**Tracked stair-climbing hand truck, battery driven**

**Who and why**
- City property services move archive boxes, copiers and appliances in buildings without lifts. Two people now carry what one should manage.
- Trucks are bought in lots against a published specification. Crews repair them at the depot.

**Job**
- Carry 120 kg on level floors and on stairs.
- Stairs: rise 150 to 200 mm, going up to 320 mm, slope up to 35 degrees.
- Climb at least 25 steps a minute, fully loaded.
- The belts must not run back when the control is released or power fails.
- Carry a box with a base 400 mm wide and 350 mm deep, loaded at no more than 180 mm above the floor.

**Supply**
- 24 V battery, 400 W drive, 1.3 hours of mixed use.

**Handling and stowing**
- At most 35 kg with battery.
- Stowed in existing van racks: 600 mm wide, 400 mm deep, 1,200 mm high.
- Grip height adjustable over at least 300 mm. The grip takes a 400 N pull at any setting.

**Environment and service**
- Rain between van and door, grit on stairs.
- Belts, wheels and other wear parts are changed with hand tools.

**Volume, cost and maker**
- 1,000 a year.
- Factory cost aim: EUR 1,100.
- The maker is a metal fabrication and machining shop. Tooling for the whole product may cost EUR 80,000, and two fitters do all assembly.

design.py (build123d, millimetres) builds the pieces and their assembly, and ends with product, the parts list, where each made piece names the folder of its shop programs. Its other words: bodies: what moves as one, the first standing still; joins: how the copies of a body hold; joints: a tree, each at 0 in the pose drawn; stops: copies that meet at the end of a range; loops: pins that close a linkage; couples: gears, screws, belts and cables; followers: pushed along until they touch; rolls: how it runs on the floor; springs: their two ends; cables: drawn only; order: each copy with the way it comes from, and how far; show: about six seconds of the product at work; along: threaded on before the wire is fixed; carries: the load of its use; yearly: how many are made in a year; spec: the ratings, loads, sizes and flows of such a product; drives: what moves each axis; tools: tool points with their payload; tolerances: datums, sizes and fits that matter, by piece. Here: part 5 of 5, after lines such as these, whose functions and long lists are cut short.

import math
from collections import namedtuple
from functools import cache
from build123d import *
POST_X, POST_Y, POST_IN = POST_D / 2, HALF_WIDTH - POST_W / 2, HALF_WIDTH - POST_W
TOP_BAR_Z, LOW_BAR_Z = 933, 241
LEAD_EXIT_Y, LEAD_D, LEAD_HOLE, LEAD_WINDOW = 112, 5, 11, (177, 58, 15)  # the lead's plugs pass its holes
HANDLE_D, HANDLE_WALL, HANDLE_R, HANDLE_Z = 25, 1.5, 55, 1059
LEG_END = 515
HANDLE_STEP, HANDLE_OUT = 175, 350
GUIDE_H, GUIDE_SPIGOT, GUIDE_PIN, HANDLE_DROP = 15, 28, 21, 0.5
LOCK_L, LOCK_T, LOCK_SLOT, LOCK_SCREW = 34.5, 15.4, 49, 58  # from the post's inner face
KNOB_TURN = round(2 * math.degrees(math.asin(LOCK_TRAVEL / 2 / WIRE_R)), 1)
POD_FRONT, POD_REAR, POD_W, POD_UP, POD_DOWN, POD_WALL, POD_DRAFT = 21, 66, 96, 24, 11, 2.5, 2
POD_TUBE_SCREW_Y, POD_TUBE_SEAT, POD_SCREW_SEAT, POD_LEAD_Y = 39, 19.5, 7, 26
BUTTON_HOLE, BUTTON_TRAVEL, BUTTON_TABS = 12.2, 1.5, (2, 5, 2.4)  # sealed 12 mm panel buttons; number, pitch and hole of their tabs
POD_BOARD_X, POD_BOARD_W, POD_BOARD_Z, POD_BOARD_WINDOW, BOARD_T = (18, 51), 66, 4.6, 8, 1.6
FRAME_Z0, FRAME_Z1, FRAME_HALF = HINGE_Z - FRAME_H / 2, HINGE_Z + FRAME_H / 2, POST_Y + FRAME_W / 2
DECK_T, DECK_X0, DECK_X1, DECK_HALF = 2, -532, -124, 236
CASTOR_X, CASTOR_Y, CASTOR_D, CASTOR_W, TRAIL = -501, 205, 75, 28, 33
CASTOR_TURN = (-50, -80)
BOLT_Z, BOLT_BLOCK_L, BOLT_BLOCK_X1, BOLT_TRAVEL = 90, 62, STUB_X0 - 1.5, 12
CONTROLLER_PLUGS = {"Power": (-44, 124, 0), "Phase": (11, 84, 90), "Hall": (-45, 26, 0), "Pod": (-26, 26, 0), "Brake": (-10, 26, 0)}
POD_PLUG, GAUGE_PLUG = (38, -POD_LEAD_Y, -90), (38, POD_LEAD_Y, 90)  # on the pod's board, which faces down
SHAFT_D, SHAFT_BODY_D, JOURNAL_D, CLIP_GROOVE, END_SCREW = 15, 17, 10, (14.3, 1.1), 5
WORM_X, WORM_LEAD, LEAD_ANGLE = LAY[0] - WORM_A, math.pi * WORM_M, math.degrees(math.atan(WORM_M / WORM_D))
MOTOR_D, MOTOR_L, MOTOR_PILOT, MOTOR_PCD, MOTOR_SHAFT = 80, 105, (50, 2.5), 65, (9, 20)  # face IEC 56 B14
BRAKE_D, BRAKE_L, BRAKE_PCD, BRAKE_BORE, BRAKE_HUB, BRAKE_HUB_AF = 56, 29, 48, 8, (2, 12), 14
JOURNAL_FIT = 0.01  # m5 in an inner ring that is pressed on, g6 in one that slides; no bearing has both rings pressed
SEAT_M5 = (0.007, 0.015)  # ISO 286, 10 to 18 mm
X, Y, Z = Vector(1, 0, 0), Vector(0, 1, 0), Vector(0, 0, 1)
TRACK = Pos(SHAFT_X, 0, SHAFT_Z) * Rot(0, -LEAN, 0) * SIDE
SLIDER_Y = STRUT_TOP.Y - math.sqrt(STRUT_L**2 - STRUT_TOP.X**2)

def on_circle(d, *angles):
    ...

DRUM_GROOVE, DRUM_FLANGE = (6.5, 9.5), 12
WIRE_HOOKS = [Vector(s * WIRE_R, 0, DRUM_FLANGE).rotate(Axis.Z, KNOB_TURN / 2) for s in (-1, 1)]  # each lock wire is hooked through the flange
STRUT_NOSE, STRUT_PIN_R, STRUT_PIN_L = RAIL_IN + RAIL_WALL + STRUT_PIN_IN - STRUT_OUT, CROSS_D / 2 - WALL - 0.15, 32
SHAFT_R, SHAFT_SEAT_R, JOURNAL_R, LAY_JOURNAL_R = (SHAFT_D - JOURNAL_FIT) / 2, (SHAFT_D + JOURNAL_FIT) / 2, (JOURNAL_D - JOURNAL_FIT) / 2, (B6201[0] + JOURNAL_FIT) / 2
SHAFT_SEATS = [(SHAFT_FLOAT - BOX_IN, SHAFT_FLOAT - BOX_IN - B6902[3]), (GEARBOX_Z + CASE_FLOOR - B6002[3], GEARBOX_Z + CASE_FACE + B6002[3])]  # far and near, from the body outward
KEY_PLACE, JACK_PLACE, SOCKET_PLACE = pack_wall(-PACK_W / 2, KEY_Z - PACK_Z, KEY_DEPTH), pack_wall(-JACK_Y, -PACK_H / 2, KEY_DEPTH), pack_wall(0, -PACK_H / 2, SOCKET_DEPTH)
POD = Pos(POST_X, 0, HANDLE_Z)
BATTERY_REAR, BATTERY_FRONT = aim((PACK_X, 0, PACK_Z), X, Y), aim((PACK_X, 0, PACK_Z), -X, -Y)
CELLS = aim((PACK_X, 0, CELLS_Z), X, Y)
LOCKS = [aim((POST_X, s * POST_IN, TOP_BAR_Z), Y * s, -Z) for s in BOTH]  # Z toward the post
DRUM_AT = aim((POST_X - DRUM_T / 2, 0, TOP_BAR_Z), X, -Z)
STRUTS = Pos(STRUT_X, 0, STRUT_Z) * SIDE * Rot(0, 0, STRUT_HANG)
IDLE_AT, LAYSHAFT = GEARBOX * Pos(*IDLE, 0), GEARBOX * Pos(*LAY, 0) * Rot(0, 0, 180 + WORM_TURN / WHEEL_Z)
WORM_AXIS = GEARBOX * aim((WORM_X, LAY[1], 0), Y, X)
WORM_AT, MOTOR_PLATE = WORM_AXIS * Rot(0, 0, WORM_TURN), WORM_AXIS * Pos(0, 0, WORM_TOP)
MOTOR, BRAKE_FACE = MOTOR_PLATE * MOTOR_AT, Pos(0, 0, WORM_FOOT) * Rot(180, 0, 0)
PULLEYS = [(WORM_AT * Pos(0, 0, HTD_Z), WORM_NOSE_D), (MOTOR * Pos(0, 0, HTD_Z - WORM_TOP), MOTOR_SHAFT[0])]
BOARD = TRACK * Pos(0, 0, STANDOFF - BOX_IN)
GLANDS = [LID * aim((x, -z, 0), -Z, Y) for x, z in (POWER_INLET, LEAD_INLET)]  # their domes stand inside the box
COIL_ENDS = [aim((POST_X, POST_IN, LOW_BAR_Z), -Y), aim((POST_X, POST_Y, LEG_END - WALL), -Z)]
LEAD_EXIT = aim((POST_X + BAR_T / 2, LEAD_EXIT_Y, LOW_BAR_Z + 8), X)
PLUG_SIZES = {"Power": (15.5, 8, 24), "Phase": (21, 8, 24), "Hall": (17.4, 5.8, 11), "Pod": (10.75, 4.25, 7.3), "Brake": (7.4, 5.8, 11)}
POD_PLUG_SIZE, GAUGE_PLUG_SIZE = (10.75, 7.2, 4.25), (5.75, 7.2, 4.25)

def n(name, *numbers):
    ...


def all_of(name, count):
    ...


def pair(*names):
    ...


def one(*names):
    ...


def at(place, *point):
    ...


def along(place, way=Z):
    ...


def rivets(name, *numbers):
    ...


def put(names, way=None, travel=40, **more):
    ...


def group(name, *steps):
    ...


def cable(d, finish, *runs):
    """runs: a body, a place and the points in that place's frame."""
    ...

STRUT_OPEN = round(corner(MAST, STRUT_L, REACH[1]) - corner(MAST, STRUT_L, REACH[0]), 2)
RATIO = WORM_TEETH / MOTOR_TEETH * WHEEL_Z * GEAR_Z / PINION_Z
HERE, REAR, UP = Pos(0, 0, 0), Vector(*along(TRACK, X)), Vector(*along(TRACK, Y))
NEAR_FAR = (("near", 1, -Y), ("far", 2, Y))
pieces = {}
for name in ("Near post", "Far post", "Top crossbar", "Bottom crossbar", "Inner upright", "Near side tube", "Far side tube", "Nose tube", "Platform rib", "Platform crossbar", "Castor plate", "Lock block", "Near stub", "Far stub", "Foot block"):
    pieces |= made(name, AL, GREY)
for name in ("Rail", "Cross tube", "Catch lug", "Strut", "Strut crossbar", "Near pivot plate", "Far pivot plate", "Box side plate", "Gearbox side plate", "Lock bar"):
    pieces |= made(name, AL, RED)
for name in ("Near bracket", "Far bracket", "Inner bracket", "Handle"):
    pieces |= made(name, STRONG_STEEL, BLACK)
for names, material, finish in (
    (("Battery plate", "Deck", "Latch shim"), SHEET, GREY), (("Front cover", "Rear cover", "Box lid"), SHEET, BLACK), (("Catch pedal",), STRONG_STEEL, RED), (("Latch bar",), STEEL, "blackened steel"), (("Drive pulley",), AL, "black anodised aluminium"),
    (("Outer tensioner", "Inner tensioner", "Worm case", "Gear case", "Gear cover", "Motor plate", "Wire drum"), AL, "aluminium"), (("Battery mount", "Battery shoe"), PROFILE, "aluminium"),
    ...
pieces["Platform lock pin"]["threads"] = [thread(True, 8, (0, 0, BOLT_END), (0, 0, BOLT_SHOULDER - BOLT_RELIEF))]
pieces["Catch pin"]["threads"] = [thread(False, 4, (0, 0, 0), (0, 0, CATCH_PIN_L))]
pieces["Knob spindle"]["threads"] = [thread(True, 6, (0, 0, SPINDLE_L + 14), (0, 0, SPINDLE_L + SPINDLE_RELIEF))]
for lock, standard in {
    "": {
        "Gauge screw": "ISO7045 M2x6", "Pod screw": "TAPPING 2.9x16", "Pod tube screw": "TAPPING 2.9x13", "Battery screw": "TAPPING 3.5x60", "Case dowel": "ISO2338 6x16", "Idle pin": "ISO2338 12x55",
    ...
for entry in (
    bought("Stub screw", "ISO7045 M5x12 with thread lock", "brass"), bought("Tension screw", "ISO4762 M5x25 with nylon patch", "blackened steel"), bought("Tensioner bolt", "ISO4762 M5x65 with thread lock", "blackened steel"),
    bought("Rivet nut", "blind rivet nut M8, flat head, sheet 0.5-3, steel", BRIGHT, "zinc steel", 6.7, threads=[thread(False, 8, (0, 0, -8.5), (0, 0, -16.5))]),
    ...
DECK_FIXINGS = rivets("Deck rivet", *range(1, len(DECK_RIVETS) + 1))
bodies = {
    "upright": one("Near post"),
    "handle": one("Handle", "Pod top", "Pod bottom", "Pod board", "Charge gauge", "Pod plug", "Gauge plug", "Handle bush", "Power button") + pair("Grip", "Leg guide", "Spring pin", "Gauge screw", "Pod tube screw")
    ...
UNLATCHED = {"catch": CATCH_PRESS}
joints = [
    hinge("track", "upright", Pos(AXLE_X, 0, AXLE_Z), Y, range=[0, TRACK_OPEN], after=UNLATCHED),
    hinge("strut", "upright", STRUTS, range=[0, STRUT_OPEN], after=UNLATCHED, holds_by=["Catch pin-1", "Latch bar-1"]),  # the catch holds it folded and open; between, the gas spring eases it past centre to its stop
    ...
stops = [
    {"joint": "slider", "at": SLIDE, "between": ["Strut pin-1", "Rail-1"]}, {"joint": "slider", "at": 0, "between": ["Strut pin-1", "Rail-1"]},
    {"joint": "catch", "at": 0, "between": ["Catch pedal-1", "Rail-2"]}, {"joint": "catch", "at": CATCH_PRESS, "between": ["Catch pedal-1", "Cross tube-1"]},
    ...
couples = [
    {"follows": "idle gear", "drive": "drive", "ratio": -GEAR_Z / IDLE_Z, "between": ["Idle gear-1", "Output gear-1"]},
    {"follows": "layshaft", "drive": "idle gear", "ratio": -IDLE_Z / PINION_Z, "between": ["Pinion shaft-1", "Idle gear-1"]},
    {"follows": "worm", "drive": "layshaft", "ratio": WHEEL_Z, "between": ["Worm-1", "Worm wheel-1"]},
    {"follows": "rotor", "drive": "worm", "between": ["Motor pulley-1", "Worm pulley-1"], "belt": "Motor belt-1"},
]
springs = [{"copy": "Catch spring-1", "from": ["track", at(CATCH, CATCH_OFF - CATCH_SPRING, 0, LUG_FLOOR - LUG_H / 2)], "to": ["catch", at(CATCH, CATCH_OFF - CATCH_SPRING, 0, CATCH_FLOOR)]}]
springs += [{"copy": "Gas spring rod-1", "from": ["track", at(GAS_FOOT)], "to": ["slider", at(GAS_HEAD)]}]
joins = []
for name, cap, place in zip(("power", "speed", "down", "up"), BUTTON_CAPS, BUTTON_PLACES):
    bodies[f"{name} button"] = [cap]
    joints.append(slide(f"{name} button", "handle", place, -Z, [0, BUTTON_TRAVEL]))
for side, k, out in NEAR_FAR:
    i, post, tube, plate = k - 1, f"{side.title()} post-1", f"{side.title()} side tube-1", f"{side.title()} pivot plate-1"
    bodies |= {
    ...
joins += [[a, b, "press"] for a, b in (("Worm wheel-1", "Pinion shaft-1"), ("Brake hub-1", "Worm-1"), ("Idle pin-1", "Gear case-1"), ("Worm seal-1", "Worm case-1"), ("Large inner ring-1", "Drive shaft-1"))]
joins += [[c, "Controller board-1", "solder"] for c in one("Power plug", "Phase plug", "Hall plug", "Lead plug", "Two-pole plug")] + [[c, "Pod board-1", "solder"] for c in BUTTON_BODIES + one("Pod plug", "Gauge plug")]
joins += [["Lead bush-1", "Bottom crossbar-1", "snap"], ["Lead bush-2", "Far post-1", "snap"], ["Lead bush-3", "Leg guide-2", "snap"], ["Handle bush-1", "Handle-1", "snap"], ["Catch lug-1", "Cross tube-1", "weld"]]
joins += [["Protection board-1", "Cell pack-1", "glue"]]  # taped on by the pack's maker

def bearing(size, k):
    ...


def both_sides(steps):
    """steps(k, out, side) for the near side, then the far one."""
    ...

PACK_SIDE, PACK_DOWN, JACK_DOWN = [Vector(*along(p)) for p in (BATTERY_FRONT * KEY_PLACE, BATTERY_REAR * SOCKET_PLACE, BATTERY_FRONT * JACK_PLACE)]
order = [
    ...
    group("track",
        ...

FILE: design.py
          # The gas spring goes in extended, and the strut pins are drawn out with the tracks open; it is drawn folded
          group("rails", put(pair("Cross tube")), put("Rail-1", -Y), put("Rail-2", Y), put("Catch lug-1", UP), put("Slider-1", -UP, 270), put("Ramp shoe-1", -UP),
                group("gas spring", put("Slider-2"), put("Latch bar-1", -Y), put(pair("Latch bar screw"), -Y, 15), put(one("Gas spring tube", "Gas spring rod"), -UP, 200), put("Gas spring nut-1", UP, 15), put("Ramp shoe-2", -UP)),
                put("@gas spring", -UP, 370), put(all_of("Slide strip", 4), -UP, 750), put(n("Strip screw", 1, 2, 7, 8), REAR, 15), put(n("Strip screw", 3, 4, 5, 6), -REAR, 15),
                *both_sides(lambda k, out, side: [put(f"Rail sleeve-{k}", out, 50)])),
          put("@rails", REAR, 120, aside={"Strut pin-1": [0, STRUT_NOSE, 0], "Strut pin-2": [0, -STRUT_NOSE, 0]}), put(pair("Strut pin screw"), along(STRUTS, -X), 20),  # the screws draw the pins out along the keyholes
          put("Catch spring-1", UP, 20), group("catch", put("Catch pedal-1"), put("Catch pin-1", Y, 10), put("Catch pin screw-1", -Y, 20)),
          put("@catch", path=[list(UP * 1.5), list(-Y * 40)]), put("Catch bolt-1", -REAR, 50), put("Catch nut-1", REAR, 20),
          *both_sides(lambda k, out, side: [
              group(f"idler {k}", put(f"Idler-{k}"), put(bearing("Small", 2 * k + 1), -out, 15), put(bearing("Small", 2 * k + 2), out, 15)),
              put(f"@idler {k}", UP, 70), put(n("Idler shim", 2 * k - 1, 2 * k), UP, 50), put(f"Idler axle-{k}", out, 70),
              put(f"Outer tensioner-{k}", out, 20), put(f"Inner tensioner-{k}", -out, 20), put(f"Tensioner bolt-{k}", out, 80), put(n("Tension screw", k, k + 2), UP)]),
          group("drive",
                put("Worm case-1"), put(pair("Case dowel"), -Y, 15), put(bearing("Thrust", 1), UP, 80),
                group("layshaft", put("Pinion shaft-1"), put("Pulley key-3", along(LAYSHAFT, X), 10), put("Worm wheel-1", Y, 50), put(bearing("Gear", 1), Y, 15)), put("@layshaft", -Y, 60),
                # The worm is screwed past its wheel; a sleeve through the seal's bore bears the lower inner ring as the worm is pressed home.
                group("worm", put("Worm-1"), put(bearing("Thrust", 2), UP)), put("@worm", UP, 95, lead=WORM_LEAD, at=at(WORM_AXIS)), put("Worm seal-1", -UP, 20),
                group("gear case", put("Gear case-1"), put(n("Case dowel", 3, 4), -Y, 15), put("Idle pin-1", -Y, 60)), put("@gear case", -Y, 60), put(all_of("Worm case screw", 4), Y, 70),
                group("idle gear", put("Idle gear-1"), put(bearing("Gear", 3), Y, 15), put("Idle gear spacer-1", -Y, 25), put(bearing("Gear", 4), -Y, 15)), put("Idle gear shim-1", -Y, 50), put("@idle gear", -Y, 50), put("Idle gear shim-2", -Y, 20),
                # Warmed to 80 C, the bearings drop on to their seats, so no force passes through their balls.
                group("shaft", put("Drive shaft-1"), put(bearing("Shaft", 1), -Y, 125), put("Gear key-1", REAR, 10), put("Output gear-1", -Y, 125), put(bearing("Shaft", 2), -Y, 80), put("Circlip-5", -Y, 80)), put("@shaft", -Y, 335),
                put(bearing("Gear", 2), -Y, 15), put("Gear cover-1", -Y, 100), put("Gearbox side plate-1", -Y, 80), put(all_of("Case screw", 4), -Y),
                put("Brake key-1", along(WORM_AT, X), 5), put("Brake hub-1", -UP, 20), put(one("Motor brake", "Brake disc"), -UP, 20), put(all_of("Motor brake screw", 3), -UP),
                # The gap over the worm's upper bearing is measured, and the shim picked for it. The motor hangs on two slack bolts until the belt is on.
                put("Worm shim-1", UP, 35), group("motor", put("Motor plate-1"), put(one("Motor stator", "Motor rotor"), -UP, 30), put(pair("Motor bolt"), UP, 20)), put("@motor", UP, 120), put(all_of("Motor plate screw", 4), UP, 20),
                put("Motor key-1", along(WORM_AT, X), 5), put("Motor key-2", along(MOTOR, X), 5), put(one("Worm pulley", "Motor pulley"), UP, 20),
                *[put(f"Pulley set screw-{k}", along(place, Y), 25) for k, (place, bore) in enumerate(PULLEYS, 1)], put("Motor belt-1", in_place="wound"),
                put(n("Motor bolt", 3, 4), UP, 30),  # the motor is drawn back in its slots until 8 N bend the belt's span 1.2 mm, and all four bolts are tightened
                put(bearing("Large", 1), Y, 70), put("Box side plate-1", Y, 70),
                *both_sides(lambda k, out, side: [put(f"Circlip-{5 - 2 * k}", out, 60), put(f"Pulley key-{k}", REAR, 10), put(f"Drive pulley-{k}", out, 60), put(f"Circlip-{6 - 2 * k}", out, 20)])),
          put("@drive", -UP, 200), put(pair("Track belt"), in_place="wound"),  # the endless belts are slipped on from the side with the idlers let down
          *both_sides(lambda k, out, side: [
              put(n("Rail dowel", 2 * k - 1, 2 * k), out, 75),
              group(f"pivot plate {k}", put(f"{side} pivot plate-1"), put(bearing("Small", k), -out, 15), put(f"Pivot bush-{k}", out, 15), put(f"Pivot pin-{k}", -out, 25)), put(f"@pivot plate {k}", out),
              put(n("Rail bolt", 2 * k - 1, 2 * k) + n("Rail screw", 2 * k - 1, 2 * k), out, 85), put(f"Shaft washer-{k}", out, 10), put(f"Shaft screw-{k}", out, 15)]),
          put(n("M8 nut", 7, 8), path=[list(-Y * 25), list(REAR * 60)]), put(all_of("Standoff", 4), -Y, 15),
          group("controller", put("Controller board-1"), put(one("Power plug", "Phase plug", "Hall plug", "Lead plug", "Two-pole plug"), -Y)), put("@controller", REAR, 120), put(all_of("Board screw", 4), path=[list(-Y * 35), list(REAR * 120)]),
          group("lid", put("Box lid-1"), put(one("Power gland", "Lead gland"), -UP, 15), put(pair("Gland nut"), UP, 15)), put("@lid", path=[list(UP * 4), list(REAR * -120)]), put(n("Cover screw", 9, 10, 11, 12), UP, 15),
          put("Front cover-1", -REAR - UP), put(n("Cover screw", 1, 2), -REAR, 15), put(n("Cover screw", 3, 4), -UP, 15), put("Rear cover-1", REAR, 60), put(n("Cover screw", 5, 6, 7, 8), REAR, 15)),
    put("@track", X, 200),
    *both_sides(lambda k, out, side: [
        put(f"Strut sleeve-{k}", out, 15), put(f"Pivot screw-{k}", out, 30), put([f"Rear wheel-{k}", f"Wheel sleeve-{k}"], -Z, 130), put(f"Axle bolt-{k}", out, 70)]),
    group("platform",
          put("Nose tube-1"), put(all_of("Platform rib", 3) + one("Platform crossbar"), Z), put("Near side tube-1", -Y), put("Far side tube-1", Y), put(pair("Castor plate", "Lock block"), -Z),
          put(pair("Platform lock spring"), X, 60), put(pair("Platform lock pin"), X, 110), put("Lock bar-1", -X), put(pair("Lock bar washer"), -X, 20), put(pair("Dome nut"), -X, 20),
          *both_sides(lambda k, out, side: [put([f"Castor {part}-{k}" for part in ("head", "fork", "axle", "wheel")], -Z), put(f"Corner sleeve-{k}", out)]),
          put("Deck-1", Z), put(DECK_FIXINGS, Z, 20), put("Latch shim-1", -Y), put("Latch base-1", -Y), put(rivets("Latch base rivet", 1, 2), -Y, 15), put(one("Latch lever", "Latch bail"), -Y)),
    put("@platform", -X, 150), *both_sides(lambda k, out, side: [put(f"Corner bolt-{3 * k}", out, 60), put(f"M8 nut-{3 * k}", -out, 20)]),
    group("battery",
          put("Battery front-1"), put("Battery shoe-1", -X), put("Shoe stop pin-2", -X, 15), put(all_of("Shoe screw", 4), X, 50),
          put(one("Key switch", "Key"), PACK_SIDE, 70), put("Panel nut-1", path=[list(PACK_SIDE * -60), [40, 0, 0]]), put("Key bolt-1", -X), put("Charge socket-1", JACK_DOWN, 20), put("Charge socket nut-1", path=[list(JACK_DOWN * -12), [40, 0, 0]]),
          group("cells", put(one("Cell pack", "Protection board")), put("Cell pad-1", X, 10), put("Cell pad-2", -X, 10)), put("@cells", X, 60),
          group("battery rear", put("Battery rear-1"), put("Battery socket-1", PACK_DOWN, 20), put("Panel nut-2", -PACK_DOWN, 15)), put("@battery rear", X, 60),
          put(pair("Battery screw"), X, 70), put(n("Battery screw", 3, 4), -X, 70),
          group("mount", put("Battery mount-1"), put("Shoe stop pin-1", X, 15)), put("@mount", -Z, 220, aside={"Key bolt-1": [10, 0, 0]})),
    # In use the mount stays on: with the tracks open and the key turned, the battery slides up off it. Key, bolt and slide have no joints here
    put("@battery", X, 150), put(all_of("Mount screw", 3), -X, 20), put("Battery plug-1", PACK_DOWN, 15),
]


def plug_top(name, lift=0):
    return (*CONTROLLER_PLUGS[name][:2], BOARD_T + PLUG_SIZES[name][2] + lift)


def in_motor(turn, r, z):
    return (*on_circle(2 * r, turn)[0], z)


# Supply: 24 V (29.4 V full), 20 A rated and 30 A peak, from the cells through their protection board, 30 A fuse and key switch to the battery socket,
#   then by the battery cable (2 x 2.5 mm2) to the controller's power plug and the three half bridges.
# Control supply: 24 V, fused on the controller -> control lead -> the pod's latching power button -> control lead -> 12 V, 50 mA for the gate drivers; 5 V, 40 mA for processor and Hall sensors; and the brake.
#   So the power button is the stop button: off, it leaves the bridges without gate drive and the brake without current, whatever the processor does. The key cuts all power.
# Motor, 40 A for seconds when it starts: half bridges -> phase plug -> phase cable (3 x 2.5 mm2). Hall sensors and thermistor -> Hall lead -> Hall plug. Brake, 24 V 0.38 A: low-side switch -> brake lead.
# Pod: six-core control lead (supply, return from the power button, up, down, speed, ground), and the charge gauge on a two-core lead. Each button feeds 7 V, 1.7 mA through a resistor into a line of its own;
#   a gate lets bridges and brake work only while the up or down line is at that level. A released button, a broken core or a core shorted to the supply (over 13 V) stops the motor and lets the brake close.
# Both boards are conformally coated. Both cables enter the box through glands, and hang in a drip loop below their plugs.
# In the far post the control lead is a coil, 20 across and 190 long when closed, that stretches with the handle between two bushes; it is drawn straight, and the battery cable without its spiral wrap
LEAD_X, LEAD_OFF, MOTOR_LEADS = POST_X, 4.9, 12 - MOTOR_L
LEAD_BEND = [(0, POST_Y - HANDLE_R + x, z - HANDLE_R) for x, z in on_circle(2 * HANDLE_R + 6, 90, 72, 54, 36, 18, 0)]
cables = [
    cable(7, "black rubber", ("upright", BATTERY_REAR * SOCKET_PLACE, (0, 0, 20), (0, 0, 36)), ("upright", HERE, (93, -4, 385), (82, -18, 350), (66, -12, 315), (62, 16, 295)),
          ("track", TRACK, (-42, 205, -50)), ("track", GLANDS[0], (0, 0, -24), (0, 0, -8), (0, 0, 22), (0, 0, 34)), ("track", TRACK, (-30, 98, -76), (-48, 90, -74), (-64, 102, -72), (-60, 118, -73), (-47, 124, -83)), ("track", BOARD, plug_top("Power"))),
    cable(7, "black rubber", ("track", MOTOR, in_motor(-25, MOTOR_D / 2, MOTOR_LEADS), in_motor(-25, MOTOR_D / 2 + 10, MOTOR_LEADS + 3)), ("track", TRACK, (8, 55, -68), (11, 76, -77)), ("track", BOARD, plug_top("Phase", 6), plug_top("Phase"))),
    cable(4, "grey rubber", ("track", MOTOR, in_motor(20, MOTOR_D / 2, MOTOR_LEADS), in_motor(20, MOTOR_D / 2 + 12, MOTOR_LEADS)), ("track", BOARD, plug_top("Hall", 15), plug_top("Hall"))),
    cable(3, "red rubber", ("track", WORM_AXIS * BRAKE_FACE, in_motor(-15, BRAKE_D / 2, 20), in_motor(-15, BRAKE_D / 2 + 12, 20)), ("track", TRACK, (10, 26, 20), (16, 22, -20), (12, 20, -60)), ("track", BOARD, plug_top("Brake", 18), plug_top("Brake"))),
    cable(LEAD_D, "black rubber", ("handle", POD, (POD_PLUG[0] - POD_PLUG_SIZE[1] / 2, POD_LEAD_Y, 0), (20, POD_LEAD_Y, 0), (6, POD_LEAD_Y, 0), (-3.5, POD_LEAD_Y + 5, 1), (-6, POD_LEAD_Y + 17, 2), (-2, POD_LEAD_Y + 45, 3), (0, POD_LEAD_Y + 90, 3), *LEAD_BEND),
          ("handle", HERE, (LEAD_X, POST_Y + LEAD_OFF, TOP_BAR_Z + 30), (LEAD_X, POST_Y + LEAD_OFF, LEG_END + GUIDE_SPIGOT + 12), (LEAD_X, POST_Y + LEAD_OFF, LEG_END + GUIDE_PIN)), ("handle", COIL_ENDS[1], (0, 0, -6), (0, 0, 4), (0, 0, 20)),
          ("upright", HERE, (LEAD_X, POST_Y + 7, LOW_BAR_Z + 45), (LEAD_X, POST_Y + 7, LOW_BAR_Z + 16), (LEAD_X, POST_Y + 2, LOW_BAR_Z + 4)), ("upright", COIL_ENDS[0], (0, 0, -6), (0, 0, 4), (0, 0, 15)),
          ("upright", HERE, (LEAD_X - 4.5, LEAD_EXIT_Y + 30, LOW_BAR_Z + 7), (LEAD_X - 3.5, LEAD_EXIT_Y + 7, LOW_BAR_Z + 8)),
          ("upright", LEAD_EXIT, (0, 0, -5), (0, 0, 5)), ("upright", HERE, (48, LEAD_EXIT_Y, 258), (50, LEAD_EXIT_Y, 274), (62, LEAD_EXIT_Y - 1, 284)),
          ("track", GLANDS[1], (0, 0, -52), (0, 0, -25), (0, 0, -8), (0, 0, 22), (0, 0, 34)), ("track", TRACK, (-25, 85, -102), (-32, 45, -80), (-34, 12, -72), (-32, -4, -80), (-28, -2, -94), (-26, 14, -98)), ("track", BOARD, plug_top("Pod", 10), plug_top("Pod"))),
    cable(2, "red rubber", ("handle", POD, (GAUGE_PLUG[0] + GAUGE_PLUG_SIZE[1] / 2, -POD_LEAD_Y, 0.8), (49, -POD_LEAD_Y, 0.3), (53.5, 1 - POD_LEAD_Y, 2.5), (POD_REAR - POD_WALL - 6.3, 2 - POD_LEAD_Y, 6))),
    cable(4, "red rubber", ("upright", CELLS, (52.5, -55, -10), (52, -75, -12), (40, -93, -17))),
    cable(4, "red rubber", ("upright", CELLS, (20, -101, -10), (12, -104, 8), (3, -112, 19)), ("upright", BATTERY_REAR * SOCKET_PLACE, (3, 0, -14))),
    cable(4, "black rubber", ("upright", CELLS, (52.5, -55, 15), (48, -78, 18), (5, -92, 22)), ("upright", BATTERY_REAR * SOCKET_PLACE, (-3, 0, -14))),
    cable(3, "grey rubber", ("upright", CELLS, (52.5, -55, 2), (45, -74, 2), (-10, -84, -2), (-16, -104, -14)), ("upright", BATTERY_FRONT * JACK_PLACE, (0, 0, -14))),
    # The lock wires are spring steel with a Z-bend at each end, in the drum's flange and in the pin's tail; the bends are left out
    *[cable(1.5, "steel", ("knob", DRUM_AT, (WIRE_HOOKS[k - 1].X, WIRE_HOOKS[k - 1].Y, sum(DRUM_GROOVE) / 2)), (f"{side} lock pin", LOCKS[k - 1], (0, 0, -LOCK_L - 20), (0, 0, -LOCK_L - 5))) for side, k, out in NEAR_FAR],
]

BACK_UP = 200

product = {
    "name": "Tracked stair-climbing hand truck, 120 kg",
    "yearly": 1000,
    "pieces": pieces,
    "bodies": bodies,
    "joins": joins,
    "joints": joints,
    "stops": stops,
    "loops": [{"between": ["strut", "slider"], "at": at(TRACK, 0, SLIDER_Y, 0), "axis": [0, 1, 0]}],
    "couples": couples,
    "followers": [{"joint": f"{side} release", "between": [f"Brake release-{k}", f"Brake pedal-{k}"], "toward": 1} for side, k, out in NEAR_FAR],
    "springs": springs,
    # Belt, worm and spur gears pass 0.63 of the motor's power when running, and 0.42 of its torque from rest.
    "drives": [{"joint": "drive", "by": ["Motor stator-1", "Motor rotor-1"], "rated": 45, "peak": 60, "speed": round(3000 * 6 / RATIO), "brake": True}],
    "tools": [{"on": "Deck-1", "at": [-270, 0, FRAME_Z1 + DECK_T], "payload_kg": 120}],
    "carries": [{"on": ["Deck-1"], "newtons": 1180}],
    "tolerances": {"Drive shaft": {  # measured from the gearbox's bearing seat and its shoulder
        "general": "ISO 2768-mK", "datums": [[-SHAFT_SEAT_R, 0, sum(SHAFT_SEATS[1]) / 2], [-(SHAFT_D + SHAFT_BODY_D) / 4, 0, SHAFT_SEATS[1][0]]],
        "features": [{"at": [-SHAFT_SEAT_R, 0, sum(seat) / 2], "size": [round(limit - JOURNAL_FIT, 3) for limit in SEAT_M5], "ra": 0.4} for seat in SHAFT_SEATS]}},
    "cables": cables,
    "order": order,
    "rolls": {"along": [1, 0, 0], "wheels": [[f"{side} wheel", f"Rear wheel-{k}"] for side, k, out in NEAR_FAR]},
    "show": [
        {"move": {"knob": KNOB_TURN, "near castor": -180 - CASTOR_TURN[0], "far castor": -180 - CASTOR_TURN[1]}, "seconds": 0.3},
        {"move": {"handle": HANDLE_OUT, "roll": BACK_UP, **{f"{side} castor wheel": round(math.degrees(2 * BACK_UP / CASTOR_D)) for side, k, out in NEAR_FAR}}, "seconds": 1},
        {"move": {"knob": 0, **UNLATCHED}, "seconds": 0.2}, {"move": {"strut": STRUT_OPEN}, "seconds": 1}, {"move": {"catch": 0, "up button": BUTTON_TRAVEL}, "seconds": 0.1},
        {"move": {"drive": -540}, "seconds": 2, "steady": True}, {"move": {"up button": 0, "knob": KNOB_TURN, **UNLATCHED}, "seconds": 0.2}, {"move": {"strut": 0, "handle": 0, "lock bar": BOLT_TRAVEL}, "seconds": 0.8},
        {"move": {"platform": 90, "knob": 0, "catch": 0}, "seconds": 0.9},
    ],
    "spec": {
        "grams": 30000, "size": [None, 527, 1074], "volts": 24, "watts": 400, "run_hours": 1.3,
        "loads": [{"on": "Handle-1", "newtons": 400, "way": [1, 0, 0], "at": [POST_X, 0, HANDLE_Z]}, {"joint": "drive", "newton_metres": 60}],
    },
}
